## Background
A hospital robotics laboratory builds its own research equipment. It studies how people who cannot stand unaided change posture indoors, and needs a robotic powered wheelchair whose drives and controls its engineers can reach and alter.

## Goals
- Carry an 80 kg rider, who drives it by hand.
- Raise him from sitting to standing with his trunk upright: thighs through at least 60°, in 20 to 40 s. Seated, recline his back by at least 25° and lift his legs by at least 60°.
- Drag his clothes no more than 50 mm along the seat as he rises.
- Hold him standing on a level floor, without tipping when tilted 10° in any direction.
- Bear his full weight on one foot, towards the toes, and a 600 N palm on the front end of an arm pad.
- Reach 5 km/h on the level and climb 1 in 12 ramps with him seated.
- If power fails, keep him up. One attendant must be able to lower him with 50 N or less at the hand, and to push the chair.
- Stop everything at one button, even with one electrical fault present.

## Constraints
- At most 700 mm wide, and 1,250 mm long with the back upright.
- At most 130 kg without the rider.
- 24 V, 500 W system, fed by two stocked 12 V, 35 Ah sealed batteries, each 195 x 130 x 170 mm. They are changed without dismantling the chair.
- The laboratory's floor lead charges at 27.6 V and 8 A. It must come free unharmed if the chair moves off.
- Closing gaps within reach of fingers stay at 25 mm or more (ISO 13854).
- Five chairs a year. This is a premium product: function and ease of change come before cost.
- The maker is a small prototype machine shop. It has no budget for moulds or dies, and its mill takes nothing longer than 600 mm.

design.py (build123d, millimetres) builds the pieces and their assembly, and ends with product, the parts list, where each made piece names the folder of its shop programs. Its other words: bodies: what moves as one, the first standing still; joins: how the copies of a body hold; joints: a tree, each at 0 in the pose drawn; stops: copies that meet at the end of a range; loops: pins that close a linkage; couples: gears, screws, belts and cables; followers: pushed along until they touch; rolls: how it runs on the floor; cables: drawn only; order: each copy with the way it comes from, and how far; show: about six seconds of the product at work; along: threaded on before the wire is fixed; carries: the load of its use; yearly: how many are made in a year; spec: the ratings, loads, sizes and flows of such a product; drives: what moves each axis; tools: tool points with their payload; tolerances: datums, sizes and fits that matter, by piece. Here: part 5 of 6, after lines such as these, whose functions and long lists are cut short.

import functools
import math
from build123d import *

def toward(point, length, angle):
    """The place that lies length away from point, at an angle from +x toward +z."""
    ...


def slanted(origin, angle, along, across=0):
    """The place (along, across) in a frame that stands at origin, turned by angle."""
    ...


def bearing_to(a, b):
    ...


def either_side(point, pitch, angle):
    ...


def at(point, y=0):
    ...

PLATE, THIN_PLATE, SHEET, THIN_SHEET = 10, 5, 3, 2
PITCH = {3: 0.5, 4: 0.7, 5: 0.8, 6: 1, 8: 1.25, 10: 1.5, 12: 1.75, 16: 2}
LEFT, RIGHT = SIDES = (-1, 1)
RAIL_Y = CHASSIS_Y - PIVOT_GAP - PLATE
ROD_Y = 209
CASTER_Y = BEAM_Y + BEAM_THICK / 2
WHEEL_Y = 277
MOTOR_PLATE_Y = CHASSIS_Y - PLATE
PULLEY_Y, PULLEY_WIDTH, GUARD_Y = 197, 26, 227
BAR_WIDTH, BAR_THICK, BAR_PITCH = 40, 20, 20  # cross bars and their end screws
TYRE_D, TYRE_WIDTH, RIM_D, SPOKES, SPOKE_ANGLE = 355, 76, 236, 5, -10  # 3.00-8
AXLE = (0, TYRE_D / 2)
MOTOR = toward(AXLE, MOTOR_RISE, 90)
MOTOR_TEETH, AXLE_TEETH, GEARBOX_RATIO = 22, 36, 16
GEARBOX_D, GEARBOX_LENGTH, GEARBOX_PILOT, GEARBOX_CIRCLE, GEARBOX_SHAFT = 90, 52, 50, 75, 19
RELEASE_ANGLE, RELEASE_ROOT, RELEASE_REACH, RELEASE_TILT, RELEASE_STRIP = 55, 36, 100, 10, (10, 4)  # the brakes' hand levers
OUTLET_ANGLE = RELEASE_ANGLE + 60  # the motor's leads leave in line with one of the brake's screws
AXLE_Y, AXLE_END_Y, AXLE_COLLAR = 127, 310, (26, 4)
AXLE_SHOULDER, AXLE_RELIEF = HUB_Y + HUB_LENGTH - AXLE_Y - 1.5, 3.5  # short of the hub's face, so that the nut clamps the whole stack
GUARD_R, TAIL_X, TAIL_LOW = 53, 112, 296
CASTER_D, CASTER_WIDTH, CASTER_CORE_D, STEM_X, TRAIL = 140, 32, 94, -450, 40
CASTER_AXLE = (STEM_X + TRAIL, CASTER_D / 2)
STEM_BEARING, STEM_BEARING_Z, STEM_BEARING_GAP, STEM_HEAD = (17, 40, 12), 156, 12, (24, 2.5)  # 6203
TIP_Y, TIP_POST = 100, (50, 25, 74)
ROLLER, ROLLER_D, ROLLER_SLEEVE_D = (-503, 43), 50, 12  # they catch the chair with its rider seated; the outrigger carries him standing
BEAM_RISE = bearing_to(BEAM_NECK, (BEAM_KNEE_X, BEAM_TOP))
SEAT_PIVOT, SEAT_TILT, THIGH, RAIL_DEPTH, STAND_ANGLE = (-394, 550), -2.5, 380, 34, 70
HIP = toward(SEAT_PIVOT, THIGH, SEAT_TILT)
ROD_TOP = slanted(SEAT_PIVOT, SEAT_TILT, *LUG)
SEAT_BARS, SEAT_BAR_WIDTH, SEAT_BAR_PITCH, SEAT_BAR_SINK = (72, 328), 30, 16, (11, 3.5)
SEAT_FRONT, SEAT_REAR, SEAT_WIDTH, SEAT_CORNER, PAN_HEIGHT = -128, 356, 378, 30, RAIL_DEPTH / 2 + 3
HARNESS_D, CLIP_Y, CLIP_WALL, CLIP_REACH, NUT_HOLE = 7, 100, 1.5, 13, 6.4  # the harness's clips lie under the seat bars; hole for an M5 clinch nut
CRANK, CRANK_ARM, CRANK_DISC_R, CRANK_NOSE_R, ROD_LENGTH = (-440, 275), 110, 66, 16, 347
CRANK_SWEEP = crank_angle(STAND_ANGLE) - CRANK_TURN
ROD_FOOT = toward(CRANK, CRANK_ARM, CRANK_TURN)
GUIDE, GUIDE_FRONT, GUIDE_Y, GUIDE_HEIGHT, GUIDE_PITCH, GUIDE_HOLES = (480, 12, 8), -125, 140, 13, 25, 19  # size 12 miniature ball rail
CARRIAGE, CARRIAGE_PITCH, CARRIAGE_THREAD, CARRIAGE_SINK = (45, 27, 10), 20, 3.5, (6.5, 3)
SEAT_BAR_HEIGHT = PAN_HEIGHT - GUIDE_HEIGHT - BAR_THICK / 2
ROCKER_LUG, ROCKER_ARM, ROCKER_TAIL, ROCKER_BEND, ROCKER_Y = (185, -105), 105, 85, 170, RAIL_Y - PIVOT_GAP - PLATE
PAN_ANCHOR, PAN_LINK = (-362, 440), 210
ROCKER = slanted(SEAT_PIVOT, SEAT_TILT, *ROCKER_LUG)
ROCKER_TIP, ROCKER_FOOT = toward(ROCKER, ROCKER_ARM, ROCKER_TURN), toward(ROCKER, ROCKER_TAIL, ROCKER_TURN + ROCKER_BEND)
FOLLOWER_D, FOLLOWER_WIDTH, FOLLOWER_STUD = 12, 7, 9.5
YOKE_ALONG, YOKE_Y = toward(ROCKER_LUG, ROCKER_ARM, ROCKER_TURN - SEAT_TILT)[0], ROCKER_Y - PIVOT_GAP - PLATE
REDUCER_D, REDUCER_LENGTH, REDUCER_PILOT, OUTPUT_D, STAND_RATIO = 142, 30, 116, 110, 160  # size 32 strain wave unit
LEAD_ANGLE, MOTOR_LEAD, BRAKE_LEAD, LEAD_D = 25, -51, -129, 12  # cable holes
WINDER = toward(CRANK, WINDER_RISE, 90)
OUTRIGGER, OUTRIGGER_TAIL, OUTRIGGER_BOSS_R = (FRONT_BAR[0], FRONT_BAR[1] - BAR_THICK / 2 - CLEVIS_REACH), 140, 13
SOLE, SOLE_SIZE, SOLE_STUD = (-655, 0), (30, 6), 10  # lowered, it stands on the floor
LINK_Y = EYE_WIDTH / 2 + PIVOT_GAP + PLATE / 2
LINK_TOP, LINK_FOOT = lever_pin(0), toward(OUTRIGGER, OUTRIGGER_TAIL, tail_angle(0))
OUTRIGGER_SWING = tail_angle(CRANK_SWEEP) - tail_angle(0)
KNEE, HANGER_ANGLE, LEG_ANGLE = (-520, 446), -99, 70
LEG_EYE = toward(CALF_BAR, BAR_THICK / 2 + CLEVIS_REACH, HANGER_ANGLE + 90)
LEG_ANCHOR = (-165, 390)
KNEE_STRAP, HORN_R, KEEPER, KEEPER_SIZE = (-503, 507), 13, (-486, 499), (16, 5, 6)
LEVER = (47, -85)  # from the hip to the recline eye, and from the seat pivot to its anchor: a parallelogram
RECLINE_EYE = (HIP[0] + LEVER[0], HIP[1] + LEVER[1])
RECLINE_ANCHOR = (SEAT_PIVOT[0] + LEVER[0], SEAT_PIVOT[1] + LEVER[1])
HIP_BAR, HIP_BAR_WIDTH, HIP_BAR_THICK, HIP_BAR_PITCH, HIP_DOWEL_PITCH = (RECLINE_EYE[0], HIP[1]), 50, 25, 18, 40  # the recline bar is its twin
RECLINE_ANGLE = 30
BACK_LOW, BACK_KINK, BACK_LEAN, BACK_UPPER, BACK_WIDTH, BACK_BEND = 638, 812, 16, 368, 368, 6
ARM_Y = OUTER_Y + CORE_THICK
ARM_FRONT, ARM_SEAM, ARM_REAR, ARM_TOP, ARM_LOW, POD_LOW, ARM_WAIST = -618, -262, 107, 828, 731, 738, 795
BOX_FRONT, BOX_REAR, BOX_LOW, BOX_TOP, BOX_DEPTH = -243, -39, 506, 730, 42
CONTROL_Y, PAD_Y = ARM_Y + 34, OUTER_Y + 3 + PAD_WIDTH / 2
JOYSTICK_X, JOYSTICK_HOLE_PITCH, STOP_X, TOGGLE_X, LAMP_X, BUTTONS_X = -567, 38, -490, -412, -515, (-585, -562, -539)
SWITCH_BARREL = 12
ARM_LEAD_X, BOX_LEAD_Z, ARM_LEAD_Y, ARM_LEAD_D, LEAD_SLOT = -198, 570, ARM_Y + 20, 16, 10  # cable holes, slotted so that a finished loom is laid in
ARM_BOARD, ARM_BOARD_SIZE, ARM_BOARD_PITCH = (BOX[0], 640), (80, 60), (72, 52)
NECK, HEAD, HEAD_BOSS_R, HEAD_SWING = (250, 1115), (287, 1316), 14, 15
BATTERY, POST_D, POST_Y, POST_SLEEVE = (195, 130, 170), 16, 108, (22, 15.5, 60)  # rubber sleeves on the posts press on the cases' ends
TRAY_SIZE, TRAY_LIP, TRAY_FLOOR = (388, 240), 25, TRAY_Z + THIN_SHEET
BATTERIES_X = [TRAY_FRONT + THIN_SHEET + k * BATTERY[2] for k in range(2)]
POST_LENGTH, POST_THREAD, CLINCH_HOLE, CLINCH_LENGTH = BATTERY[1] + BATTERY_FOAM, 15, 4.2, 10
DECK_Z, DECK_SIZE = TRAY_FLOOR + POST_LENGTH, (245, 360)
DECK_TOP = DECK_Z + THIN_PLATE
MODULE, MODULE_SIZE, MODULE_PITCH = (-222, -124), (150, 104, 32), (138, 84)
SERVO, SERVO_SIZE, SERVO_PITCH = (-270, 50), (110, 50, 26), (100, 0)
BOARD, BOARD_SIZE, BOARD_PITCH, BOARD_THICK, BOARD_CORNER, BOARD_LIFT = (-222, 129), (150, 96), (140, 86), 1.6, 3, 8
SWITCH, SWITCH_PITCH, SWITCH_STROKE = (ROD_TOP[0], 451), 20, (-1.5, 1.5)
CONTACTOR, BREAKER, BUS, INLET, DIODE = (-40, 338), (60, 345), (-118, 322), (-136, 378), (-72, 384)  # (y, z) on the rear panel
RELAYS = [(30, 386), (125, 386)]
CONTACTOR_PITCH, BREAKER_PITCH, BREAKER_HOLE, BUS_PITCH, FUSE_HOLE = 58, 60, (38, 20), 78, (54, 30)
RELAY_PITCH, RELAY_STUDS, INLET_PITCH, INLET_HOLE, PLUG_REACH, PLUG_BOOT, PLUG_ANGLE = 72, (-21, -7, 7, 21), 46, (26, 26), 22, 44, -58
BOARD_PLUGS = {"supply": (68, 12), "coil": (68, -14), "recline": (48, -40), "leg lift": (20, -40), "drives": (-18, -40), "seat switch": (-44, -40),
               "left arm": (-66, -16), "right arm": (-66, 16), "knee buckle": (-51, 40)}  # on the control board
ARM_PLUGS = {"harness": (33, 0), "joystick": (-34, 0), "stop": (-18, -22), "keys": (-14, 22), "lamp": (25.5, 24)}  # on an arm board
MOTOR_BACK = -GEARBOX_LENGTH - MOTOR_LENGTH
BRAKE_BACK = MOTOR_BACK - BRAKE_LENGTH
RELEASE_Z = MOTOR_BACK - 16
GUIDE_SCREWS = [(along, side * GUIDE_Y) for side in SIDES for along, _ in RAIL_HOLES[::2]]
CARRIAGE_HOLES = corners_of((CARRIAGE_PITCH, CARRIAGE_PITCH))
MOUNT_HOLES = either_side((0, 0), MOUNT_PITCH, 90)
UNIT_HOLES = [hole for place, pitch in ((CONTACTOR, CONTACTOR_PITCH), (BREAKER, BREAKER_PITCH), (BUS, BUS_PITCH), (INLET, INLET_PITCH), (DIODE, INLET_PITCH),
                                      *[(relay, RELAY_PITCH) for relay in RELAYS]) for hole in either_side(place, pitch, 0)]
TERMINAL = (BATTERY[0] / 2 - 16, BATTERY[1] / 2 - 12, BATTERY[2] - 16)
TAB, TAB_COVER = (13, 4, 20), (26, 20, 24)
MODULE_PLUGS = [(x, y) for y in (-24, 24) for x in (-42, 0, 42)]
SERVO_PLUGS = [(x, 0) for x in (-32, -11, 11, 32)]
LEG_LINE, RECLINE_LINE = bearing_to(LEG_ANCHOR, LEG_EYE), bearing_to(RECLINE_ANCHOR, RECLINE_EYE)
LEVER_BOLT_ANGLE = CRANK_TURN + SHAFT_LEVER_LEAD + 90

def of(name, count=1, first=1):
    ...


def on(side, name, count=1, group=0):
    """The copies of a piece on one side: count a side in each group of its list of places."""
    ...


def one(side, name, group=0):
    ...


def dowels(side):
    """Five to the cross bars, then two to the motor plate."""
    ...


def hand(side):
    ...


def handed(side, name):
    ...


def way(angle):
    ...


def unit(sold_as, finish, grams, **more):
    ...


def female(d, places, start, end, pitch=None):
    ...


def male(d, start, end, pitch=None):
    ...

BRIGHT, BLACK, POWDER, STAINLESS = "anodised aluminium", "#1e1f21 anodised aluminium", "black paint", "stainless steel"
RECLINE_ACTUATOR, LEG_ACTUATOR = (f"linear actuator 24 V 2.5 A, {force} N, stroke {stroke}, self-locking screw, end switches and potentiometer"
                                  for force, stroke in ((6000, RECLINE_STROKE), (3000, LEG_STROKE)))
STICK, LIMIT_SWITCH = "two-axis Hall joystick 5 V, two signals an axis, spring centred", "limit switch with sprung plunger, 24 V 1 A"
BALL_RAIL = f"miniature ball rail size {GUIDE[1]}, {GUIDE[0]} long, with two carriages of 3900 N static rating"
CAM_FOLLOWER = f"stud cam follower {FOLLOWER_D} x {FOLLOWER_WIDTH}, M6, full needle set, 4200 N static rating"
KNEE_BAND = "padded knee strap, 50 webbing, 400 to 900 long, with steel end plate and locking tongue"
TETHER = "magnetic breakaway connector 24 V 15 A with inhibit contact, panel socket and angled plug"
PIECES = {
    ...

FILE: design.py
    "Recline actuator rod": unit(RECLINE_ACTUATOR, STAINLESS, 200),
    "Leg actuator": unit(LEG_ACTUATOR, "black paint", 1250),
    "Leg actuator rod": unit(LEG_ACTUATOR, STAINLESS, 300),
    "Outrigger foot": unit(f"rubber foot {SOLE_SIZE[0]} x {SOLE_SIZE[1]} with M6 stud", "black rubber", 15, material="rubber", threads=male(6, 0, -SOLE_STUD)),
    "Pan guide": unit(BALL_RAIL, "steel", 310),
    "Pan carriage": unit(BALL_RAIL, "steel", 54, threads=female(3, CARRIAGE_HOLES, -GUIDE_HEIGHT, CARRIAGE_THREAD - GUIDE_HEIGHT)),
    "Follower stud": unit(CAM_FOLLOWER, "steel", 5, threads=male(6, 0, -FOLLOWER_STUD)),
    "Follower roller": unit(CAM_FOLLOWER, "steel", 4),
    "Knee strap": unit(KNEE_BAND, "black fabric", 185, material="fabric"),
    "Strap tongue": unit(KNEE_BAND, "zinc steel", 14, material="steel"),
    "Knee buckle": unit("seat belt buckle on a steel stalk, with changeover switch 24 V 0.1 A", "black plastic", 120),
    "Strap magnet": unit(f"pot magnet {KEEPER_SIZE[0]} x {KEEPER_SIZE[1]} with M4 stud, 50 N", "zinc steel", 8, material="steel", threads=male(4, 0, -KEEPER_SIZE[2])),
    "Lap belt": unit("wheelchair lap belt, 50 webbing, 550 to 1300 long, with buckle and steel end plates", "black fabric", 190, material="fabric"),
    "Chest strap": unit("wheelchair chest strap, 50 webbing, 480 to 1400 long, with buckle and steel end plates", "black fabric", 190, material="fabric"),
    "Headrest pad": unit("wheelchair headrest pad, skinned foam on a steel insert", "black plastic", 480,
                         threads=[{"male": False, "d": 5, "pitch": PITCH[5], "from": [0, y, 0], "to": [-12, y, 0]} for _, y in MOUNT_HOLES]),
    "Joystick base": unit(STICK, "black plastic", 70),
    "Joystick lever": unit(STICK, "grey plastic", 20),
    "Emergency stop button": unit("emergency stop button 22 mm, latching", "#c0281e plastic", 25, threads=male(22, 0, -16, 1)),
    "Stop contact block": unit("contact block, 2 NC, 24 V 6 A", "black plastic", 20, threads=female(22, [(0, 0)], 0, -14, 1)),
    "Battery": unit("sealed lead battery 12 V 35 Ah, {} x {} x {} overall, recessed terminals".format(*BATTERY), "dark grey plastic", 10500),
    "Terminal fuse": unit("battery terminal fuse 100 A 58 V in its rubber cover", "#8c1c24 rubber", 35, material="rubber"),
    "Terminal boot": unit("battery terminal boot", "black rubber", 10, material="rubber"),
    "Wheel power module": unit("two-axis brushless servo drive 24 V, 2 x 15 A, 45 A peak, CAN, safe torque off", "black paint", 700),
    "Stand servo drive": unit("brushless servo drive 24 V 10 A, 20 A peak, CAN, safe torque off", "black paint", 190),
    "Seat limit switch": unit(LIMIT_SWITCH, "black plastic", 9),
    "Switch plunger": unit(LIMIT_SWITCH, "steel", 1),
    "Contactor": unit("contactor 24 V 100 A, coil 4 W with suppressor, mirror contact and terminal boots", "black plastic", 230, threads=female(4, either_side((0, 0), CONTACTOR_PITCH, 0), 0, 7)),
    "Breaker": unit("circuit breaker and main switch 80 A, with terminal boots", "black plastic", 90, threads=female(4, either_side((0, 0), BREAKER_PITCH, 0), 0, 7)),
    "Fuse block": unit("panel fuse block 100 A, two banks and a 0 V bus, with blade fuses 25, 15, 7.5 and 2 A", "black plastic", 130,
                       threads=female(4, either_side((0, 0), BUS_PITCH, 0), 0, 7)),
    "Stop relay": unit("force-guided relay 24 V 0.5 W, 5 NO and 1 NC, 6 A, in its socket", "black plastic", 70, threads=female(4, either_side((0, 0), RELAY_PITCH, 0), 0, 7)),
    "Charge diode": unit("Schottky blocking diode module 45 V 30 A on an insulated base", "black plastic", 35, threads=female(4, either_side((0, 0), INLET_PITCH, 0), 0, 7)),
    "Tether inlet": unit(TETHER, "black plastic", 45, threads=female(4, either_side((0, 0), INLET_PITCH, 0), 0, 7)),
    "Tether plug": unit(TETHER, "black plastic", 40),
}
PIECES["Axle"]["threads"] = male(16, AXLE_END_Y - AXLE_Y, AXLE_SHOULDER + AXLE_RELIEF)

BODIES = {
    "base": ["Chassis plate-1"],
    "crank": ["Reducer output-1", "Idler hub-1", "Idler bearing inner ring-1", "Crank encoder ring-1", "Cross shaft-1", *of("Crank", 2), *of("Crank screw", 32),
              *of("Shaft washer", 2), *of("Shaft screw with thread lock", 2), *of("Pivot pin", 2, 7), *of("Pivot clip", 2, 7), "Encoder set screw-1",
              "Shaft lever-1", "Lever bolt-1", "Lever nut-1", "Link pin-1", "Pivot clip-11"],
    "outrigger link": ["Outrigger link-1", *of("Bush", 2, 11)],
    "outrigger": ["Outrigger-1", "Outrigger foot-1", "Link pin-2", "Pivot clip-12"],
    "stand rotor": ["Wave generator-1", "Rotor shaft-1", "Stand motor rotor-1", *of("Rotor screw with thread lock", 4), "Rotor bearing inner ring-1",
                    "Stand brake disc-1", "Stand encoder ring-1", "Rotor pulley-1", "Rotor pulley screw-1"],
    "winder": ["Winder shaft-1", "Winder pulley-1", "Winder pulley screw-1"],
    "seat": [*[handed(side, "seat rail") for side in SIDES], *of("Seat bar", 2), *of("Seat bar screw", 8), *of("Bush", 4), *of("Lug pin", 2), *of("Lug screw", 2),
             *of("Pivot clip", 2, 9), *of("Harness clip", 4), *of("Harness clip screw", 4), *of("Pan carriage", 4), *of("Carriage screw", 16), "Rocker pin-1", "Pivot clip-14"],
    "pan": ["Seat pan-1", *of("Pan guide", 2), *of("Guide screw", len(GUIDE_SCREWS)), "Pan yoke-1", *of("Yoke screw", 4), "Seat foam-1", "Seat cover-1",
            "Lap belt-1", *of("Lap belt bolt", 2), *of("Lap belt nut", 2)],
    "pan link": ["Pan link-1", "Bush-13", "Rocker pin-2", "Pivot clip-15"],
    "pan rocker": ["Pan rocker-1", *of("Bush", 2, 14), "Follower stud-1"],
    "pan roller": ["Follower roller-1"],
    "back": [*of("Back support", 2), "Hip bar-1", *of("Hip dowel", 4), "Recline lever-1", *of("Lever screw", 4), *of("Back bar", 2), *of("Support screw", 8), *of("Back rib", 2),
             *of("Rib screw", 8), "Back shell-1", *of("Back shell screw", 12), "Lumbar foam-1", "Lumbar cover-1", "Shoulder foam-1", "Shoulder cover-1",
             "Neck clamp screw-1", "Clamp nut-1", "Neck stop pin-1", *of("Pivot pin", 2, 3), *of("Pivot clip", 2, 3), "Eye pin-4", "Eye clip-4",
             *of("Armrest core", 2), *of("Upper core screw", 4), *of("Lower core screw", 4), *of("Shell insert", 16), *of("Shell screw", 16), *of("Arm pad", 2),
             *[handed(side, name) for side in SIDES for name in ("front shell", "rear shell", "side box")], *of("Box post", 12), *of("Box screw", 4), *of("Grommet", 4),
             *of("Box lid", 2), *of("Lid screw", 8), *of("Cover post", 4), *of("Cover screw", 4), *of("Wrist pad", 2),
             "Chest strap-1", *of("Strap nut", 2), *of("Strap screw", 2), *of("Handle clip", 2), *of("Handle clip screw", 2), "Winding handle-1",
             *of("Arm board post", 8), *of("Arm board", 2), *of("Board screw", 8), "Joystick base-1", *of("Joystick insert", 4), *of("Joystick screw", 4),
             "Emergency stop button-1", "Stop contact block-1", *of("Key switch", 3), "Mode switch-1", "State lamp-1", *of("Switch nut", 5)],
    "joystick": ["Joystick lever-1"],
    "switch plunger": ["Switch plunger-1"],
    "headrest arm": ["Headrest arm-1"],
    "headrest": ["Headrest mount-1", "Headrest pad-1", *of("Headrest screw", 2), "Head clamp screw-1", "Clamp nut-2", "Head stop pin-1"],
    "leg support": [*of("Hanger", 2), *of("Bush", 2, 5), "Calf bar-1", *of("Calf bar screw", 4), "Footplate-1", *of("Footplate screw", 6), "Clevis-3",
                    *of("Clevis screw", 2, 5), "Eye pin-3", "Eye clip-3", "Calf plate-1", *of("Calf plate screw", 4), "Calf pad-1", *of("Tread", 2)],
    "recline case": ["Recline actuator-1"], "recline rod": ["Recline actuator rod-1"], "leg case": ["Leg actuator-1"], "leg rod": ["Leg actuator rod-1"],
}
ACROSS, BACKWARD = [0, 1, 0], [0, -1, 0]


def hinge(name, parent, point, y=0, axis=ACROSS, moves=None, **more):
    return {"name": name, "type": "hinge", "on": parent, "moves": moves or name, "at": at(point, y), "axis": axis, **more}


RECLINE_TRAVEL = math.dist(RECLINE_ANCHOR, slanted(HIP, -RECLINE_ANGLE, *LEVER)) - THIGH
LEG_TRAVEL = math.dist(LEG_ANCHOR, toward(KNEE, math.dist(KNEE, LEG_EYE), bearing_to(KNEE, LEG_EYE) - LEG_ANGLE)) - math.dist(LEG_ANCHOR, LEG_EYE)
# The controller's interlocks, which "after" names
#   It stands only with the back upright and the legs down, and moves back, legs and wheels only with the seat down. A posture moves only while its key is held.
#   It stands only with the knee strap buckled, and lifts the legs only with it open; the buckle's switch has a contact for each, and a broken lead allows neither.
#   It raises the seat only within 1 degree of level, by the tilt sensor on the control board, and lowers it at any tilt.
#   It holds each wheel to 45 N m, and reclined to 25 N m and a creep: the casters lift at 52 and at 34 N m. Each wheel brake gives 31 N m.
SEAT_DOWN = {"stand": 0}
JOINTS = [
    hinge("stand", "base", CRANK, axis=BACKWARD, moves="crank", range=[0, CRANK_SWEEP], after={"recline": 0, "leg lift": 0}),
    hinge("outrigger", "base", OUTRIGGER, axis=BACKWARD),
    hinge("outrigger link", "crank", LINK_TOP, LINK_Y),
    hinge("stand rotor", "base", CRANK, -120, BACKWARD),
    hinge("winder", "base", WINDER, -120, BACKWARD),
    hinge("seat", "base", SEAT_PIVOT, axis=BACKWARD),
    {"name": "pan", "type": "slide", "on": "seat", "moves": "pan", "at": at(slanted(SEAT_PIVOT, SEAT_TILT, SEAT_BARS[0], PAN_HEIGHT), GUIDE_Y), "axis": way(SEAT_TILT)},
    hinge("pan link", "base", PAN_ANCHOR, RAIL_Y + PLATE / 2),
    hinge("pan rocker", "seat", ROCKER, ROCKER_Y + PLATE / 2),
    hinge("pan roller", "pan rocker", ROCKER_TIP, YOKE_Y + PLATE / 2),
    hinge("back", "seat", HIP),
    hinge("recline case", "base", RECLINE_ANCHOR),
    {"name": "recline", "type": "slide", "on": "recline case", "moves": "recline rod", "at": at(RECLINE_EYE), "axis": way(RECLINE_LINE), "range": [RECLINE_TRAVEL, 0],
     "after": SEAT_DOWN},
    hinge("leg support", "base", KNEE),
    hinge("leg case", "base", LEG_ANCHOR),
    {"name": "leg lift", "type": "slide", "on": "leg case", "moves": "leg rod", "at": at(LEG_EYE), "axis": way(LEG_LINE), "range": [0, LEG_TRAVEL],
     "after": SEAT_DOWN},
    hinge("headrest arm", "back", NECK, range=[-HEAD_SWING, HEAD_SWING], holds_by=["Back rib-1", "Headrest arm-1"]),
    # The mount is drawn with its cheeks open; its screw closes them on the arm
    hinge("headrest", "headrest arm", HEAD, range=[-HEAD_SWING, HEAD_SWING], holds_by=["Headrest mount-1", "Headrest arm-1"]),
    {"name": "joystick", "type": "ball", "on": "back", "moves": "joystick", "at": [JOYSTICK_X, CONTROL_Y, ARM_TOP], "axis": [0, 0, 1], "range": [-18, 18],
     "holds_by": ["Joystick base-1", "Joystick lever-1"]},  # it keeps no setting: its own spring centres it
    {"name": "switch plunger", "type": "slide", "on": "base", "moves": "switch plunger", "at": at(SWITCH, -MOTOR_PLATE_Y - PLATE / 2), "axis": [0, 0, 1],
     "range": list(SWITCH_STROKE)},
]
LOOPS = [{"between": ["recline rod", "back"], "at": at(RECLINE_EYE), "axis": ACROSS}, {"between": ["leg rod", "leg support"], "at": at(LEG_EYE), "axis": ACROSS},
         {"between": ["outrigger link", "outrigger"], "at": at(LINK_FOOT, LINK_Y), "axis": ACROSS},
         {"between": ["pan link", "pan rocker"], "at": at(ROCKER_FOOT, ROCKER_Y + PLATE / 2), "axis": ACROSS},
         {"between": ["pan", "pan roller"], "type": "slot", "along": way(SEAT_TILT - 90), "at": at(ROCKER_TIP, YOKE_Y + PLATE / 2), "axis": ACROSS}]
COUPLES = [{"follows": "stand rotor", "drive": "stand", "ratio": STAND_RATIO + 1, "between": ["Wave generator-1", "Reducer output-1"], "unit": True},
           {"follows": "winder", "drive": "stand rotor", "between": ["Winder pulley-1", "Rotor pulley-1"], "belt": "Winder belt-1"}]
# The stand drive's rating is the reducer's at 2000 rpm. Raising the rated rider and his pan asks up to 235 N m, for seconds and at 95 rpm:
# under the reducer's 281 N m limit for a mean load, and about the motor's own rating.
DRIVES = [
    {"joint": "stand", "by": ["Stand motor stator-1", "Stand motor rotor-1"], "rated": 178, "peak": 484, "speed": round(CRANK_SWEEP / 31, 1), "brake": True},
    {"joint": "recline", "by": ["Recline actuator-1", "Recline actuator rod-1"], "rated": 6000, "peak": 7000, "speed": 3},
    {"joint": "leg lift", "by": ["Leg actuator-1", "Leg actuator rod-1"], "rated": 3000, "peak": 3500, "speed": 6},
]
# Bushes and dowels are sold over size for their H7 seats, and are drawn at the nominal size
# Only the hub of a brake disc is glued; the disc floats on it, and both are drawn as one
JOINS = [
    ["Rotor bearing inner ring-1", "Rotor shaft-1", "press"], ["Rotor bearing outer ring-1", "End plate-1", "glue"],
    ["Idler bearing inner ring-1", "Idler hub-1", "press"], ["Idler bearing outer ring-1", "Idler housing-1", "glue"],
    ["Stand motor stator-1", "Motor housing-1", "glue"],
    *[[name, "Rotor shaft-1", "glue"] for name in ("Stand motor rotor-1", "Stand brake disc-1", "Stand encoder ring-1")],
    ["Seat foam-1", "Seat pan-1", "glue"], ["Seat cover-1", "Seat pan-1", "glue"],
    *[[f"{part} foam-1", other, "glue"] for part in ("Lumbar", "Shoulder") for other in ("Back shell-1", f"{part} cover-1")],
    *[[name, one(side, "Chassis plate"), "press"] for side in SIDES for name in dowels(side)],
    *[[name, one(side, "Back support"), "press"] for side in SIDES for name in on(side, "Hip dowel", 2)],
    ["Neck stop pin-1", "Back rib-1", "press"], ["Head stop pin-1", "Headrest mount-1", "press"],
    *[[name, "Right front shell-1", "press"] for name in of("Joystick insert", 4)],  # knurled and set with heat
    *[[name, "Deck-1", "press"] for name in of("Board standoff", 6)],
    *[[name, "Deck-1", "glue"] for name in (*of("Battery pad", 2), "Thermal pad-1")],
    *[[sleeve, post, "press"] for sleeve, post in zip(of("Post sleeve", 4), of("Deck post", 4))],
    ["Battery pad-3", "Battery gate-1", "glue"], *[[name, "Battery gate-1", "press"] for name in of("Gate nut", 2)],
    ["Cable bush-1", "Motor housing-1", "press"], ["Cable bush-2", "Drive cap-1", "press"],
    ["Winder bush-1", "Winder bracket-1", "press"], ["Winder bush-2", "Chassis plate-1", "press"],
    *[[name, "Winder cover-1", "press"] for name in of("Winder cover insert", 2)], *[["Winding handle-1", name, "clamp"] for name in of("Handle clip", 2)],
    ["Pivot pin-9", "Chassis plate-2", "press"], ["Rocker pin-1", "Right seat rail-1", "press"], ["Rocker pin-2", "Pan link-1", "press"],
    ["Bush-13", "Pan link-1", "press"], *[[name, "Pan rocker-1", "press"] for name in of("Bush", 2, 14)],
    ["Link pin-1", "Shaft lever-1", "press"], ["Link pin-2", "Outrigger-1", "press"], *[[name, "Outrigger link-1", "press"] for name in of("Bush", 2, 11)],
    ["Strap tongue-1", "Strap magnet-1", "magnet"], ["Calf pad-1", "Calf plate-1", "glue"], *[[name, "Footplate-1", "glue"] for name in of("Tread", 2)],
    *[[name, "Seat pan-1", "press"] for name in of("Lap belt nut", 2)], *[[name, "Back shell-1", "press"] for name in of("Strap nut", 2)],
    *[[one(side, cover), one(side, "Battery"), "press"] for side in SIDES for cover in ("Terminal fuse", "Terminal boot")],  # the lug's bolt is left out
]
for side in SIDES:
    s = hand(side)
    BODIES |= {
        f"{s} wheel": [*(one(side, name) for name in ("Axle", "Bearing spacer", "Pulley spacer", "Wheel spacer", "Axle pulley", "Wheel rim", "Tyre", "Axle washer", "Axle nut")),
                       one(side, "Pulley key"), one(side, "Wheel key"), *(one(side, "Axle bearing inner ring", k) for k in (0, 1))],
        f"{s} pinion": [one(side, name) for name in ("Wheel gearbox output", "Motor pulley", "Pulley washer", "Pulley screw with thread lock")],
        f"{s} rotor": [one(side, name) for name in ("Wheel motor rotor", "Wheel brake disc", "Wheel encoder disc")],
        f"{s} caster": [*(one(side, name) for name in ("Caster stem", "Stem collar", "Stem spacer", "Stem washer", "Stem screw with thread lock", "Caster crown", "Hub spacer",
                                                       "Caster bolt", "Caster nut")),
                        *(one(side, name, k) for name in ("Stem bearing inner ring", "Fork leg", "Hub bearing inner ring", "Hub collar") for k in (0, 1)),
                        *on(side, "Fork screw with thread lock", 2), *on(side, "Fork screw with thread lock", 2, 1)],
        f"{s} caster wheel": [one(side, "Caster wheel"), one(side, "Caster tyre"), one(side, "Hub bearing outer ring"), one(side, "Hub bearing outer ring", 1)],
        f"{s} roller": on(side, "Anti-tip roller"),
        f"{s} release": on(side, "Release lever"),
        f"{s} push rod": [one(side, "Push rod"), one(side, "Bush", 3), one(side, "Bush", 4)],
    }
    JOINTS += [
        hinge(f"{s} wheel", "base", AXLE, side * WHEEL_Y, BACKWARD, after=SEAT_DOWN),
        hinge(f"{s} pinion", "base", MOTOR, side * PULLEY_Y, BACKWARD),
        hinge(f"{s} rotor", "base", MOTOR, side * 100, BACKWARD),
        hinge(f"{s} caster", "base", (STEM_X, STEM_BEARING_Z), side * CASTER_Y, [0, 0, 1]),
        hinge(f"{s} caster wheel", f"{s} caster", CASTER_AXLE, side * CASTER_Y, BACKWARD),
        hinge(f"{s} roller", "base", ROLLER, side * TIP_Y, BACKWARD),
        hinge(f"{s} push rod", "crank", ROD_FOOT, side * (ROD_Y + PLATE / 2)),
        hinge(f"{s} release", "base", toward(MOTOR, RELEASE_ROOT, RELEASE_ANGLE), side * (MOTOR_PLATE_Y + RELEASE_Z), way(RELEASE_ANGLE - 90 * side),
              range=[0, RELEASE_TILT], holds_by=[one(side, "Wheel brake"), one(side, "Release lever")]),
    ]
    LOOPS.append({"between": [f"{s} push rod", "seat"], "at": at(ROD_TOP, side * (ROD_Y + PLATE / 2)), "axis": ACROSS})
    COUPLES += [
        {"follows": f"{s} pinion", "drive": f"{s} wheel", "between": [one(side, "Motor pulley"), one(side, "Axle pulley")], "belt": one(side, "Belt")},
        {"follows": f"{s} rotor", "drive": f"{s} pinion", "ratio": GEARBOX_RATIO, "between": [one(side, "Wheel motor rotor"), one(side, "Wheel gearbox output")], "unit": True},
    ]
    DRIVES.append({"joint": f"{s} wheel", "by": [one(side, "Wheel motor stator"), one(side, "Wheel motor rotor")], "rated": 22, "peak": 65, "speed": 527, "brake": True})
    JOINS += [
        *[[one(side, ring, k), one(side, seat), "press"] for k in (0, 1)
          for ring, seat in (("Axle bearing outer ring", "Axle housing"), ("Stem bearing outer ring", "Caster housing"), ("Hub bearing outer ring", "Caster wheel"))],
        *[[one(side, "Bush", k), handed(side, "seat rail"), "press"] for k in (0, 1)],
        *[[one(side, "Bush", k), one(side, eye), "press"] for k, eye in enumerate(("Hanger", "Push rod", "Push rod"), 2)],
        *[[one(side, "Pivot pin", k), one(side, eye), "press"] for k, eye in enumerate(("Chassis plate", "Back support", "Knee bracket", "Crank"))],
        *[[one(side, disc), one(side, "Wheel motor rotor"), "glue"] for disc in ("Wheel brake disc", "Wheel encoder disc")],
        *[[name, handed(side, shell), "press"] for k, shell in enumerate(("front shell", "rear shell")) for name in on(side, "Shell insert", 4, k)],  # set with heat
        [one(side, "Arm pad"), handed(side, "rear shell"), "glue"], [one(side, "Wrist pad"), handed(side, "front shell"), "glue"],
    ]

# ---------------------------------------------------------------- order of assembly
# Pins and bushes are pressed on the bench, and the links slide on.
# Every screw that has no lock nut and goes into a metal piece is set with medium thread lock, whether or not its name says so.
ABOVE, BELOW, FRONT, REAR = [0, 0, 1], [0, 0, -1], [-1, 0, 0], [1, 0, 0]


def put(names, source=None, travel=60):
    names = [names] if isinstance(names, str) else names
    return {"put": names, "from": source, "travel": travel} if source else {"put": names}


def steered(names, *path):
    return {"put": names, "path": list(path)}


def in_turn(names, source, travel=60):
    return [put(name, source, travel) for name in names]


def group(name, steps, source, travel):
    return [{"group": name, "steps": steps}, put(f"@{name}", source, travel)]


def outside(side):
    return [0, side, 0]


def inside(side):
    return [0, -side, 0]


def both_sides(steps):
    return [step for side in SIDES for step in steps(side)]


def rings(side, bearing, k=0):
    return [one(side, f"{bearing} bearing {ring} ring", k) for ring in ("inner", "outer")]


def anti_tip(side):
    return group(f"{hand(side)} anti-tip", [
        put(one(side, "Anti-tip post")), put(one(side, "Anti-tip cheek"), inside(side)),
        *in_turn([one(side, "Roller sleeve"), one(side, "Anti-tip roller"), one(side, "Anti-tip cheek", 1)], outside(side)),
        put([*on(side, "Cheek bolt", 3), one(side, "Roller bolt")], outside(side)), put([*on(side, "Cheek nut", 3), one(side, "Roller nut")], inside(side), 20),
    ], BELOW, 40) + [put(on(side, "Anti-tip screw", 2), ABOVE)]


def stand_drive():
    out, back = outside(LEFT), inside(LEFT)
    return group("stand drive", [
        put(["Reducer case-1", "Reducer output-1", "Wave generator-1"]), put("Rotor shaft-1", back), put(of("Rotor screw with thread lock", 4), back, 100),
        put("Stand motor rotor-1", back, 90), put(rings(LEFT, "Rotor"), back),
        *group("stator", [put("Motor housing-1"), put("Stand motor stator-1", back)], back, 120),
        put("End plate-1", back), put(["Stand brake-1", "Stand brake disc-1"], back), put(of("Stand brake screw", 3), back),
        put(["Stand encoder-1", "Stand encoder ring-1"], back), put(of("Encoder screw", 2), back),
        *group("winder", [put("Winder bracket-1"), put("Winder bush-1", out), put("Winder shaft-1", out, 80)], back, 80),
        put("Drive cap-1", back), put(of("Drive cap screw", 6), back, 80), put(of("Cable bush", 2), way(LEAD_ANGLE), 20),
        *group("winder belt", [put(["Rotor pulley-1", "Winder pulley-1"]), {"put": ["Winder belt-1"], "in_place": "wound"}], back, 40),  # laid round both pulleys
        put(["Rotor pulley screw-1", "Winder pulley screw-1"], REAR, 20),
        *group("winder cover", [put("Winder cover-1"), put(of("Winder cover insert", 2), out)], back, 70), put(of("Winder cover screw", 2), out, 25),
    ], back, 60)


def idler():
    return group("idler", [
        put("Idler housing-1"), *group("idler hub", [put("Idler hub-1"), put(rings(LEFT, "Idler"), inside(RIGHT))], outside(RIGHT), 60),
        put(["Crank encoder-1", "Crank encoder ring-1"], inside(RIGHT)), put(of("Encoder screw", 2, 3), inside(RIGHT)),
    ], inside(RIGHT), 60)


def wheel_drive(side):
    out, back = outside(side), inside(side)
    return group(f"{hand(side)} wheel drive", [
        put(one(side, "Motor plate")), put(one(side, "Axle housing"), back), put(on(side, "Axle housing screw", 6), back, 80),
        put(rings(side, "Axle"), out, 80), put(one(side, "Bearing spacer"), out, 80), put(rings(side, "Axle", 1), out), put(one(side, "Axle circlip"), out),
        put(one(side, "Axle"), back, 200), put(one(side, "Pulley spacer"), out, 130), put(one(side, "Pulley key"), way(SPOKE_ANGLE), 20),
        put(one(side, "Axle pulley"), out, 130), put(one(side, "Wheel spacer"), out, 100), put(one(side, "Wheel key"), way(SPOKE_ANGLE), 20),
        put([one(side, f"Wheel {part}") for part in ("gearbox", "gearbox output", "motor stator", "motor rotor")], back),
        put(on(side, "Gearbox washer", 4), out), put(on(side, "Gearbox screw", 4), out),
        *in_turn([one(side, name) for name in ("Motor pulley", "Pulley washer", "Pulley screw with thread lock")], out),
        {"put": [one(side, "Belt")], "in_place": "wound"},  # an endless belt: with the gearbox slid down its slots, it goes over the unflanged pulley
        put(one(side, "Jack block"), back), put(on(side, "Jack block screw", 2), back), put(one(side, "Jack screw"), BELOW, 30), put(one(side, "Jack nut"), BELOW, 15),
        put([one(side, "Wheel brake"), one(side, "Wheel brake disc"), one(side, "Release lever")], back), put(on(side, "Wheel brake screw", 3), back),
        put([one(side, "Wheel encoder"), one(side, "Wheel encoder disc")], back), put(on(side, "Wheel encoder screw", 2), back),
    ], REAR, 120) + [put(dowels(side)[5:], out), put(on(side, "Motor plate bolt", 4), back, 40), put(on(side, "Motor plate nut", 4), out)]


def belt_guard(side):
    return [put(on(side, "Guard post", 3), outside(side)), *in_turn([one(side, "Belt shroud"), one(side, "Belt guard")], outside(side), 130),
            put(on(side, "Guard bolt", 3), outside(side), 80),
            steered(on(side, "Guard nut"), [0, -15 * side, 0], [150, 0, 0]), steered(of("Guard nut", 2, 3 if side == LEFT else 5), [0, -14 * side, 0], [0, 0, -130], [80, 0, 0])]


def chassis_side(side):
    """The crank's stops stand on the plate's outer face, screwed from inside."""
    return [put(one(side, "Chassis plate")), put([one(side, "Pivot pin"), *["Pivot pin-9"] * (side == RIGHT), *on(side, "Crank stop", 2)], outside(side)),
            *in_turn([on(side, name, 2) for name in ("Stud washer", "Stud screw")], inside(side))]


def cross_shaft():
    """The shaft is pushed through idler, lever and stand drive; the encoder's ring is then set to zero."""
    return [
        *group("shaft lever", [put("Shaft lever-1"), put("Link pin-1", outside(LEFT))], FRONT, 120), put("Cross shaft-1", outside(RIGHT), 480),
        put("Lever bolt-1", way(LEVER_BOLT_ANGLE), 70), put("Lever nut-1", way(LEVER_BOLT_ANGLE + 180), 20), put("Encoder set screw-1", FRONT, 20),
    ]


def outrigger():
    right = outside(RIGHT)
    return [
        *group("outrigger", [put("Outrigger-1"), put("Link pin-2", outside(LEFT)), put("Outrigger foot-1", way(-90 - OUTRIGGER_SWING), 20)], BELOW, 60), *eye_pin(5),
        *group("outrigger link", [put("Outrigger link-1"), put(of("Bush", 2, 11), outside(LEFT))], right, 30), put(of("Pivot clip", 2, 11), FRONT, 25),
    ]


def pan_levers():
    """They hang on the right rail before it goes in."""
    out = outside(RIGHT)
    return [put("Rocker pin-1", out), *group("pan rocker", [put("Pan rocker-1"), put(of("Bush", 2, 14), out)], inside(RIGHT), 30),
            *group("pan link", [put("Pan link-1"), put(["Bush-13", "Rocker pin-2"], out)], out, 30), put(of("Pivot clip", 2, 14), BELOW, 25)]


def seat_side(side):
    rail = [put(handed(side, "seat rail")), put([one(side, "Bush"), one(side, "Bush", 1), one(side, "Lug pin")], outside(side)), put(one(side, "Lug screw"), inside(side))]
    return [*group(f"{hand(side)} rail", rail + pan_levers() * (side == RIGHT), inside(side), 50), put(one(side, "Pivot clip"), FRONT, 25)]


def sliding_pan():
    """The carriages' screws are tightened with the pan run to and fro, and the follower is screwed in through the yoke's slot."""
    front, rear = of("Pan carriage", 4)[::2], of("Pan carriage", 4)[1::2]
    return [
        *group("pan", [put("Seat pan-1"), put(of("Lap belt nut", 2), SEAT_UP), put([*of("Pan guide", 2), "Pan yoke-1"], SEAT_UNDER), put(of("Yoke screw", 4), SEAT_UP),
                       put(of("Guide screw", len(GUIDE_SCREWS)), SEAT_UNDER), put(front, way(SEAT_TILT + 180), 240), put(rear, way(SEAT_TILT), 70),
                       *in_turn(["Seat foam-1", "Seat cover-1"], SEAT_UP), put("Lap belt-1", way(SEAT_TILT), 100), put(of("Lap belt bolt", 2), SEAT_UNDER)], SEAT_UP, 150),
        put(of("Carriage screw", 16), SEAT_UNDER, 30), put(["Follower stud-1", "Follower roller-1"], inside(RIGHT), 30),
    ]


def batteries():
    """They go in last and come out first, each with the leads on its tabs."""
    return [
        *[step for k in (1, 2) for step in group(f"battery {k}", [put(f"Battery-{k}"), put([f"Terminal fuse-{k}", f"Terminal boot-{k}"], REAR)], REAR, 480)],
        *group("gate", [put("Battery gate-1"), put(of("Gate nut", 2), ABOVE), put("Battery pad-3", FRONT)], REAR, 120), put(of("Gate screw", 2), BELOW),
    ]


def linkage(side):
    out, back = outside(side), inside(side)
    rod = [put(one(side, "Push rod")), put(one(side, "Bush", 3), out), put(one(side, "Bush", 4), back)]
    return [
        *group(f"{hand(side)} crank", [put(one(side, "Crank")), put(one(side, "Pivot pin", 3), out), *group(f"{hand(side)} rod", rod, back, 40),
                                       put(one(side, "Pivot clip", 3), FRONT, 25)], out, 60),
        put(one(side, "Pivot clip", 4), FRONT, 25), put(on(side, "Crank screw", 16), out), put(one(side, "Shaft washer"), out), put(one(side, "Shaft screw with thread lock"), out),
    ]


def knee_bracket(side):
    out = outside(side)
    return [*group(f"{hand(side)} bracket", [put(one(side, "Knee bracket")), put(one(side, "Pivot pin", 2), out)], out, 60),
            put(on(side, "Knee bracket screw", 3), out), put(one(side, "Pivot clip", 2), FRONT, 25)]


def back_support(side):
    return [*group(f"{hand(side)} support", [put(one(side, "Back support")), put(one(side, "Pivot pin", 1), outside(side))], outside(side), 60),
            put(one(side, "Pivot clip", 1), BELOW, 25)]


def side_frame(side):
    out, back = outside(side), inside(side)
    hub = [put([one(side, "Caster wheel"), one(side, "Caster tyre")]), put(rings(side, "Hub", 1), back), put(one(side, "Hub spacer"), out), put(rings(side, "Hub"), out),
           put(one(side, "Hub collar"), out), put(one(side, "Hub collar", 1), back)]
    swivel = [one(side, "Caster stem"), rings(side, "Stem", 1), one(side, "Stem spacer"), rings(side, "Stem"),
              *(one(side, name) for name in ("Stem circlip", "Stem collar", "Caster crown", "Stem washer", "Stem screw with thread lock"))]
    return [
        put(one(side, "Beam spacer"), out),
        *group(f"{hand(side)} side frame", [
            put(handed(side, "side beam")), put(one(side, "Caster housing"), BELOW), put(on(side, "Beam foot screw", 2), BELOW, 80),
            put(one(side, "Crank guard"), way(BEAM_RISE + 90)), put(on(side, "Crank guard screw", 2), way(BEAM_RISE + 90)),
            *in_turn(swivel, BELOW, 70),  # each outer ring is pressed in by itself; pulled by its thread, the stem draws both bearings out again
            put(one(side, "Fork leg"), back), put(on(side, "Fork screw with thread lock", 2), back), *group(f"{hand(side)} hub", hub, BELOW, 100),
            put(one(side, "Fork leg", 1), out), put(on(side, "Fork screw with thread lock", 2, 1), out), put(one(side, "Caster bolt"), out, 80), put(one(side, "Caster nut"), back),
        ], out, 100),
        steered(on(side, "Beam screw", 4), [0, -70 * side, 0], [0, 0, 30], [260, 0, 0]), put(on(side, "Stay screw", 4), back),
        put(on(side, "Panel post", 4), out), put(one(side, "Side panel"), out, 100),
        put(on(side, "Panel screw", 4), out), put([one(side, "Wheel rim"), one(side, "Tyre")], out, 100), put(one(side, "Axle washer"), out), put(one(side, "Axle nut"), out),
    ]


def armrest(side):
    """The looms are plugged in before the box goes on; its slots take them from the side."""
    out, back = outside(side), inside(side)
    front, rear = handed(side, "front shell"), handed(side, "rear shell")
    controls = ([put(["Emergency stop button-1", *of("Key switch", 3)], ABOVE), put("Mode switch-1", BELOW),
                 steered(["Stop contact block-1", *of("Switch nut", 3)], [0, 0, -14], [0, 70, 0]), steered(["Switch nut-4"], [0, 0, 14], [0, 70, 0])]
                if side == LEFT else [put([*of("Joystick insert", 4), "State lamp-1"], ABOVE), steered(["Switch nut-5"], [0, 0, -14], [0, -70, 0]),
                                      put(["Joystick base-1", "Joystick lever-1"], ABOVE), put(of("Joystick screw", 4), ABOVE)])
    return [
        put(one(side, "Armrest core"), out), put([*on(side, "Upper core screw", 2), *on(side, "Lower core screw", 2)], out),
        put(on(side, "Arm board post", 4), out), put(one(side, "Arm board"), out), put(on(side, "Board screw", 4), out),
        put(on(side, "Box post", 6) + on(side, "Cover post", 2), out),
        *group(f"{hand(side)} pod", [put(front), put(on(side, "Shell insert", 4), back), *controls], out, 40),
        *group(f"{hand(side)} elbow", [put(rear), put(on(side, "Shell insert", 4, 1), back)], out, 80),
        put([*on(side, "Shell screw", 4), *on(side, "Shell screw", 4, 1)], back, 25), put(on(side, "Cover screw", 2), out),
        put([one(side, "Arm pad"), one(side, "Wrist pad")], ABOVE),
        *group(f"{hand(side)} box", [put(handed(side, "side box")), put(on(side, "Grommet", 2)[0], ABOVE, 20), put(on(side, "Grommet", 2)[1], REAR, 20)], out, 60),
        put(on(side, "Box screw", 2), out), put(one(side, "Box lid"), out), put(on(side, "Lid screw", 4), out),
    ]


def clevis_on(bar, k, facing):
    return [put(bar), put(f"Clevis-{k}", way(facing)), put(of("Clevis screw", 2, 2 * k - 1), way(facing + 180))]


def eye_pin(k):
    return [put(f"Eye pin-{k}", outside(RIGHT)), put(f"Eye clip-{k}", FRONT, 16)]


SEAT_UP, SEAT_UNDER, BACK_FRONT, CALF_FRONT = way(SEAT_TILT + 90), way(SEAT_TILT - 90), way(180 - BACK_LEAN), way(HANGER_ANGLE - 90)
ORDER = [
    *chassis_side(LEFT), put(of("Tray bar", 2), inside(LEFT)), *group("front bar", clevis_on("Front bar-1", 1, -90), inside(LEFT), 60),

    *group("recline anchor", [put("Recline bar-1"), put("Recline anchor-1", REAR), put(of("Lever screw", 4, 5), FRONT)], inside(LEFT), 60),
    *group("right side", chassis_side(RIGHT), outside(RIGHT), 60), *both_sides(lambda side: [put(dowels(side)[:5] + on(side, "Chassis screw", 10)[:8], outside(side))]),
    *both_sides(anti_tip),
    put("Winder bush-2", inside(LEFT)), *stand_drive(), put("Clamp ring-1", outside(LEFT)), put(of("Reducer screw", 12), outside(LEFT), 80),
    *idler(), put("Clamp ring-2", outside(RIGHT)), put(of("Idler screw", 12), outside(RIGHT)), *cross_shaft(), *outrigger(),
    *both_sides(wheel_drive),
    *group("rear panel", [put("Rear panel-1"), put(["Contactor-1", "Breaker-1", "Fuse block-1", *of("Stop relay", 2), "Charge diode-1", "Tether inlet-1"], FRONT),
                          put(of("Rear panel screw", len(UNIT_HOLES)), REAR)], REAR, 80),
    *both_sides(belt_guard),
    put("Battery tray-1", REAR, 480), put(of("Deck post", 4), ABOVE, 400), put(of("Tray screw", 4), BELOW), put(of("Post sleeve", 4), ABOVE, 120),
    *group("deck", [put("Deck-1"), put(of("Board standoff", 6), BELOW), put(of("Battery pad", 2), BELOW), put("Thermal pad-1", ABOVE),
                    put(["Wheel power module-1", "Stand servo drive-1", "Control board-1"], ABOVE), put([*of("Module screw", 6), *of("Board screw", 6, 9)], ABOVE)], ABOVE, 250),
    put(of("Deck screw", 4), ABOVE, 250), *group("leg anchor", clevis_on("Anchor bar-1", 2, 180), ABOVE, 120),
    *both_sides(lambda side: [put(on(side, "Chassis screw", 10)[8:], outside(side))]),
    put(["Seat limit switch-1", "Switch plunger-1"], ABOVE), put(of("Switch screw", 2), inside(LEFT), 25),
    steered(["Leg actuator-1", "Leg actuator rod-1"], [0, 0, 50], [178, 0, 26], [0, 0, 200]), *eye_pin(2),
    put(["Recline actuator-1", "Recline actuator rod-1"], ABOVE, 120), *eye_pin(1),
    *both_sides(seat_side), put("Pivot clip-13", BELOW, 25), put(of("Seat bar", 2), SEAT_UP), *both_sides(lambda side: [put(on(side, "Seat bar screw", 4), outside(side))]),
    *both_sides(linkage),
    *group("leg support", [*clevis_on("Calf bar-1", 3, HANGER_ANGLE + 90), *both_sides(lambda side: [
        put(one(side, "Hanger"), outside(side)), put([*on(side, "Calf bar screw", 2), one(side, "Bush", 2)], outside(side))]),
        put("Footplate-1", BELOW), put(of("Footplate screw", 6), BELOW), put(of("Tread", 2), ABOVE, 20),
        *in_turn(["Calf plate-1", of("Calf plate screw", 4), "Calf pad-1"], CALF_FRONT)], FRONT, 120),
    *both_sides(knee_bracket), *eye_pin(3),
    *both_sides(side_frame),
    put("Strap magnet-1", inside(RIGHT)), put(["Knee strap-1", "Strap tongue-1"], FRONT), put("Knee strap screw-1", inside(LEFT)),
    *in_turn(["Knee buckle-1", "Knee strap screw-2"], outside(RIGHT)),
    *in_turn([of("Harness clip", 4), of("Harness clip screw", 4)], SEAT_UNDER, 40), *sliding_pan(),
    *both_sides(back_support),
    *group("hip bar", [put("Hip bar-1"), put("Recline lever-1", BELOW), put(of("Lever screw", 4), ABOVE)], REAR, 120), put(of("Back bar", 2), REAR),
    *both_sides(lambda side: [put(on(side, "Hip dowel", 2) + on(side, "Support screw", 4), outside(side))]), *eye_pin(4),
    *both_sides(armrest), put(of("Back rib", 2), REAR), put(of("Rib screw", 8), REAR),
    *group("back shell", [put("Back shell-1"), put(of("Strap nut", 2), BACK_FRONT)], FRONT, 100),
    put(of("Back shell screw", 8), FRONT), put(of("Back shell screw", 4, 9), BACK_FRONT),
    *in_turn(["Lumbar foam-1", "Lumbar cover-1"], FRONT, 100), *in_turn(["Shoulder foam-1", "Shoulder cover-1"], BACK_FRONT, 100),
    put("Chest strap-1", way(90 - BACK_LEAN), 240), put(of("Strap screw", 2), way(-BACK_LEAN)),
    put("Headrest arm-1", REAR), put(["Neck clamp screw-1", "Neck stop pin-1"], outside(LEFT)), put("Clamp nut-1", outside(RIGHT)),
    *group("headrest", [put("Headrest pad-1"), put("Headrest mount-1", REAR), put(of("Headrest screw", 2), REAR)], FRONT, 60),
    put(["Head clamp screw-1", "Head stop pin-1"], outside(LEFT)), put("Clamp nut-2", outside(RIGHT)),
    *in_turn([of("Handle clip", 2), of("Handle clip screw", 2), "Winding handle-1"], REAR), *batteries(), put("Tether plug-1", REAR),
]


# Supply rails
#   Live 24 V, 80 A: two 12 V 35 Ah batteries in series, each with a 100 A fuse on its positive tab, through the breaker (16 mm2), to the live bank of
#     the fuse block (10 mm2). It feeds the control board (fuse 2 A). The batteries take up the braking energy. No rail is joined to the frame.
#   Charge 27.6 V, 8 A: from a float charger, which is left out, through the tether, the inlet and a blocking diode to the live bank (2.5 mm2, fuse 15 A at the bank).
#     The main switch cuts it, and the open inlet is dead. The plug pulls out under strain, and while it is in, its inhibit contact holds the wheels still.
#   Drive 24 V, 80 A: the live rail through the contactor, to the drive bank. It feeds the wheel power module (10 mm2, 30 A, 90 A for 2 s), the
#     stand servo drive (2 x 2.5 mm2, fuse 25 A) and the control board's two actuator bridges (3 x 1 mm2 with live and 0 V, fuse 7.5 A).
#   5 V, 0.5 A and 3.3 V, 0.3 A: made from the live rail on the control board and on each arm board.
# Loads and sensors                         driver or input                    cable
#   wheel motors, 2 x 220 W, 45 A peak      wheel power module                 3 x 2.5 mm2 with Hall leads, 9 mm
#   wheel brakes, 11 W, release switches    its brake outputs, by the relays   4 x 0.5 mm2, 4 mm; 12 cores, 6 mm, from module to relays
#   inhibit contact                         its inhibit input                  2 x 0.25 mm2, 3 mm
#   wheel encoders                          its two encoder inputs, 5 V        4 x 0.14 mm2, 4 mm
#   stand motor, 20 A peak                  stand servo drive                  3 x 1.5 mm2, 7 mm
#   stand brake, 14 W                       its brake output, by the relays    2 x 0.25 mm2, 3 mm; 6 cores, 4 mm, from drive to relays
#   stand and crank encoders                its two feedback inputs, 5 V       6 x 0.14 mm2, 3 and 4 mm
#   recline and leg actuators, 2.5 A        control board, two 2.9 A bridges   2 x 0.75 mm2 and 3 for the potentiometer, 5 mm
#   coils of contactor and relay 1, 4.5 W   control board, low-side switch 1   5 x 0.25 mm2, 4 mm, with the two read-back contacts
#   coil of relay 2, 0.5 W                  control board, low-side switch 2   4 x 0.25 mm2, 4 mm, with its read-back contact
#   knee buckle, changeover                 control board, two inputs          3 x 0.25 mm2, 3 mm
#   seat limit switch                       control board input                2 x 0.25 mm2, 3 mm
#   tilt sensor                             on the control board               none
#   arm boards                              control board: 24 V, CAN, stop     8 x 0.25 mm2, 7 mm, along the seat and hip axes
#   joystick, two signals an axis           right arm board, four inputs       6 x 0.14 mm2, 4 mm; it stops if a pair disagrees
#   state lamp                              right arm board, two outputs       3 x 0.14 mm2, 3 mm
#   three keys                              left arm board inputs              2 x 0.14 mm2, 3 mm each, in one plug
#   stop button and mode switch             a contact of each in each channel  4 x 0.25 mm2, 4 mm, to the switch and on to the button
# The stop circuit has two channels. Each runs from a pulsed feed of its own through one contact of the stop button and one pole of the mode switch to its coils, so
# a short to 24 V or to the other channel is seen at once, and the board opens both low sides. Either relay opens the three brake coils and one safe-torque-off input
# of each drive, so the brakes close whatever the rolling motors feed back; the contactor cuts the drive rail, and the actuators lock themselves.
# The board starts only when the NC contacts of both relays and of the contactor say that all three have dropped.
# Both arms use one board, on which the other arm's plugs stay empty. No two are alike: JST XH with 3 ways (lamp), 4 (stop), 6 (joystick), 7 (keys) and 8 (harness).
# A cable of several cores is drawn to one of its terminals, and the ties that bundle the cables on the base are left out
RED, DARK = "#8c1c24 rubber", "black rubber"


def cable(d, finish, *route):
    """A cable through rounded corners (x, y, z). They lie on the base, or on the body that is named before them."""
    body, corners = "base", []
    for item in route:
        if isinstance(item, str):
            body = item
        else:
            corners.append((body, Vector(item)))
    runs = [b - a for (_, a), (_, b) in zip(corners, corners[1:])]
    room = [run.length / (1 if k in (0, len(runs) - 1) else 2) for k, run in enumerate(runs)]
    through = [(*corners[0], runs[0])]
    for k, (body, corner) in enumerate(corners[1:-1]):
        cut = min(room[k], room[k + 1], 10 * d)
        through += [(body, corner - runs[k].normalized() * cut, runs[k]), (body, corner + runs[k + 1].normalized() * cut, runs[k + 1])]
    through.append((*corners[-1], runs[-1]))
    kept = [p for p, before in zip(through, [None] + through) if not before or (p[1] - before[1]).length > 0.5]
    return {"d": d, "finish": finish, "through": [[body, [round(v, 1) for v in place], [round(v, 3) for v in run.normalized()]] for body, place, run in kept]}


def riser(plug, z, dx=0, dy=0):
    """From an upright plug up to the height at which its cable runs."""
    return [(plug[0] + dx, plug[1] + dy, plug[2]), (plug[0] + dx, plug[1] + dy, z)]


def on_drive(radius, y, angle=LEAD_ANGLE):
    """A place on the line of the stand drive's cable holes."""
    return at(toward(CRANK, radius, angle), y)


TAB_Y, TAB_TOP, OVER_BATTERY = TERMINAL[0], TRAY_FLOOR + BATTERY[1] / 2 + TERMINAL[1] + TAB_COVER[1] / 2, DECK_Z - 7
FRONT_TAB, REAR_TAB = (x + TERMINAL[2] for x in BATTERIES_X)
STUD_X, BUS_X, BUS_TOP, BUS_LOW = TAIL_X - 41, TAIL_X - 19, BUS[1] + 14, BUS[1] - 14
DRIVE_POLE, ZERO_POLE, LIVE_POLE = BUS[0] + 16, BUS[0], BUS[0] - 16
FIRST_COIL, RELAY_MODULE, RELAY_SERVO, FIRST_LINK, SECOND_LINK, RELAY_LEFT, RELAY_RIGHT, SECOND_COIL = [(STUD_X, y + dy, z + 4) for y, z in RELAYS for dy in RELAY_STUDS]
INLET_INHIBIT, INLET_ZERO, INLET_PLUS = [(TAIL_X - 32, INLET[0] + y, INLET[1]) for y in (-11, 0, 11)]
ANODE, CATHODE = [(TAIL_X - 32, DIODE[0] + y, DIODE[1]) for y in (-9, 9)]
PLUG_END = toward((TAIL_X + PLUG_REACH, INLET[1]), PLUG_BOOT, PLUG_ANGLE)
BEHIND_DECK, BEHIND_MOTORS, OVERHEAD, LOOP = -62, 60, 422, (42, 630)  # cable ways
RIGHT_FEEDBACK, LEFT_FEEDBACK, MODULE_POWER, MODULE_CAN, RIGHT_PHASES, LEFT_PHASES = [(MODULE[0] + x, MODULE[1] + y, DECK_TOP + MODULE_SIZE[2] + 12) for x, y in MODULE_PLUGS]
STAND_PHASES, STAND_FEEDBACK, SERVO_CAN, SERVO_POWER = [(SERVO[0] + x, SERVO[1] + y, DECK_TOP + SERVO_SIZE[2] + 12) for x, y in SERVO_PLUGS]
SOCKETS = {name: (BOARD[0] + x, BOARD[1] + y, DECK_Z + CLINCH_LENGTH + BOARD_THICK) for name, (x, y) in BOARD_PLUGS.items()}


def to_rear_panel(socket, low, *last):
    """From the control board or the servo drive over the leg actuator's bar, down behind the deck, and between the batteries and the motors."""
    return [*riser(socket, OVERHEAD + 8), (BEHIND_DECK, socket[1], OVERHEAD + 8), (BEHIND_DECK, socket[1], low), (*last[0][:2], low), *last]


def wheel_cables(side, phases, feedback, relay, z):
    outlet, entry = (toward(MOTOR, radius, OUTLET_ANGLE) for radius in (GEARBOX_D / 2 + 8, 85))
    motor_y, brake_y, encoder_y = (side * (MOTOR_PLATE_Y + along) for along in (-85, MOTOR_BACK - 18, BRAKE_BACK - 7))
    crossing = [(phases[0], motor_y, z)] if side == RIGHT else []  # well forward, where the recline actuator stands high
    return [
        cable(9, DARK, *riser(phases, z), *crossing, at(entry, motor_y), at(outlet, motor_y)),
        cable(4, DARK, *riser(feedback, z - 5, dy=-6 * side), (-105, encoder_y, z - 5), (-75, encoder_y, z - 5), (-75, encoder_y, MOTOR[1]), (-27, encoder_y, MOTOR[1])),
        cable(4, DARK, *riser(relay, OVERHEAD - 6), (BEHIND_MOTORS - 4, brake_y, OVERHEAD - 6), *[at(toward(MOTOR, radius, 15), brake_y) for radius in (58, 41)]),
    ]


def arm_socket(side, name):
    x, y = ARM_PLUGS[name]
    return ARM_BOARD[0] + x, side * (ARM_Y + BOARD_LIFT + BOARD_THICK), ARM_BOARD[1] - side * y


def arm_harness(side):
    """It runs close by the seat's axis and along the hip's, so that both mostly twist it; two clips hold it in between.
    It passes under and behind the hip bar, clear of the sliding pan, and enters the box by a loop."""
    socket, end = SOCKETS[f"{hand(side)} arm"], arm_socket(side, "harness")
    lead_y, rise_x, behind, low = side * ARM_LEAD_Y, SEAT_PIVOT[0] + 45, HIP_BAR[0] + 40, HIP_BAR[1] - 28
    clip_y, under = side * (CLIP_Y + CLIP_REACH), SEAT_BAR_HEIGHT - BAR_THICK / 2 - CLIP_WALL - HARNESS_D / 2
    front, rear = (slanted(SEAT_PIVOT, SEAT_TILT, along, under) for along in (0, THIGH - 20))
    return cable(HARNESS_D, DARK, *riser(socket, OVERHEAD - 7), (rise_x, side * 70, OVERHEAD - 7), (rise_x, side * 70, 505), at(front, side * 70),
                 "seat", at(front, clip_y), at(rear, clip_y), at(rear, side * 140),
                 "back", (HIP[0], side * 170, low), (behind, side * 170, low), (behind, side * 170, HIP[1] + 25), (behind - 6, side * 176, LOOP[1]), at(LOOP, lead_y), (LOOP[0], lead_y, BOX_LEAD_Z),
                 (BOX_REAR - 30, lead_y, BOX_LEAD_Z), (BOX_REAR - 30, side * (ARM_LEAD_Y + 14), end[2]), (end[0], side * (ARM_LEAD_Y + 14), end[2]), end)


def arm_lead(d, side, name, lane, *last):
    """From an arm board up through the side box's top and forward inside the shells; lane keeps the leads side by side."""
    start, x, y, z = arm_socket(side, name), ARM_LEAD_X + lane[0], side * (ARM_LEAD_Y + lane[1]), ARM_WAIST + 10 + lane[0]
    return cable(d, DARK, "back", start, (start[0], side * (ARM_LEAD_Y + 10), start[2]), (x, y, BOX_TOP - 35), (x, y, z), (TOGGLE_X + 45, y, z), *last)


TAG_Z = ARM_TOP - SWITCH_BARREL - 3
CABLES = [
    # batteries, breaker, contactor and fuse block
    cable(8, DARK, (FRONT_TAB, TAB_Y, TAB_TOP), (FRONT_TAB + 14, TAB_Y, OVER_BATTERY), (BEHIND_DECK, TAB_Y, OVER_BATTERY), (REAR_TAB - 14, 14 - TAB_Y, OVER_BATTERY), (REAR_TAB, -TAB_Y, TAB_TOP)),
    cable(8, RED, (REAR_TAB, TAB_Y, TAB_TOP), (REAR_TAB + 14, TAB_Y, OVER_BATTERY), (STUD_X, BREAKER[0] + 14, OVER_BATTERY), (STUD_X, BREAKER[0] + 14, BREAKER[1] - 4)),
    cable(8, DARK, (FRONT_TAB, -TAB_Y, TAB_TOP), (FRONT_TAB + 14, -TAB_Y, OVER_BATTERY), (BEHIND_DECK - 14, -TAB_Y, OVER_BATTERY), (REAR_TAB, ZERO_POLE, OVER_BATTERY),
          (BUS_X - 14, ZERO_POLE, OVER_BATTERY), (BUS_X, ZERO_POLE, BUS_LOW)),
    cable(8, RED, (STUD_X, BREAKER[0] - 18, BREAKER[1]), (STUD_X, CONTACTOR[0] + 15, CONTACTOR[1] + 8)),
    cable(8, RED, (STUD_X, CONTACTOR[0] - 15, CONTACTOR[1] + 8), (STUD_X, CONTACTOR[0] - 38, CONTACTOR[1] + 8), (BUS_X, DRIVE_POLE + 4, BUS_TOP - 4)),
    cable(6, RED, *riser((STUD_X, CONTACTOR[0] + 11, CONTACTOR[1] + 12), 368), (STUD_X, -90, 368), (STUD_X + 6, LIVE_POLE, 352), (BUS_X, LIVE_POLE, BUS_TOP)),
    # tether, and its inlet's leads
    *[cable(6, finish, at(PLUG_END, INLET[0] + dy), (198, INLET[0] + dy, 277 - sag), (243, INLET[0], 196 - sag), (430, -140, 55 - 2 * sag), (540, -150, 3), (700, -230 + sag, 3))
      for finish, dy, sag in ((RED, -3, 10), (DARK, 3, 0))],
    cable(4, RED, INLET_PLUS, (STUD_X - 3, *INLET_PLUS[1:]), (STUD_X - 3, *ANODE[1:]), ANODE),
    cable(4, RED, CATHODE, (STUD_X - 3, *CATHODE[1:]), (STUD_X - 3, CATHODE[1] - 10, 360), (STUD_X, LIVE_POLE - 8, 356), (BUS_X, LIVE_POLE - 4, BUS_TOP - 4)),
    cable(4, DARK, INLET_ZERO, (BEHIND_MOTORS + 4, *INLET_ZERO[1:]), (BEHIND_MOTORS + 8, ZERO_POLE - 8, BUS_TOP + 6), (BUS_X, ZERO_POLE, BUS_TOP)),
    cable(3, DARK, INLET_INHIBIT, (BEHIND_MOTORS + 8, *INLET_INHIBIT[1:]), (BEHIND_MOTORS + 8, INLET_INHIBIT[1], OVERHEAD), *riser(MODULE_CAN, OVERHEAD, dy=-7)[::-1]),
    # stop relays: their coils, and the brake outputs and safe-torque-off loops of both drives
    cable(4, DARK, (STUD_X, CONTACTOR[0] + 4, CONTACTOR[1] - 12), (STUD_X - 12, CONTACTOR[0] + 30, CONTACTOR[1] - 12), (*FIRST_COIL[:2], FIRST_COIL[2] - 30), (*FIRST_COIL[:2], FIRST_COIL[2] - 8)),
    cable(4, DARK, *riser(SOCKETS["coil"], OVERHEAD + 14, dy=6), *riser(SECOND_COIL, OVERHEAD + 14)[::-1]),
    cable(6, DARK, *riser(FIRST_LINK, OVERHEAD + 8), *riser(SECOND_LINK, OVERHEAD + 8)[::-1]),
    cable(6, DARK, *riser(LEFT_FEEDBACK, OVERHEAD + 3, dy=-6), (STUD_X - 8, -88, OVERHEAD + 3), *riser(RELAY_MODULE, OVERHEAD + 3)[::-1]),
    cable(4, DARK, *riser(SERVO_CAN, OVERHEAD - 4), (BEHIND_DECK, SERVO[1], OVERHEAD - 4), (0, 26, OVERHEAD - 4), (STUD_X - 12, 26, OVERHEAD - 4), *riser(RELAY_SERVO, OVERHEAD - 4)[::-1]),
    # supply of the drives and the control board, and the CAN bus between them
    *[cable(7, finish, *riser(MODULE_POWER, OVERHEAD + 13, dy=dy), (BEHIND_MOTORS, pole, OVERHEAD + 13), (BEHIND_MOTORS, pole, BUS_TOP - 4), (BUS_X - 5, pole, BUS_TOP - 4))
      for finish, pole, dy in ((RED, DRIVE_POLE, 6), (DARK, ZERO_POLE, -6))],
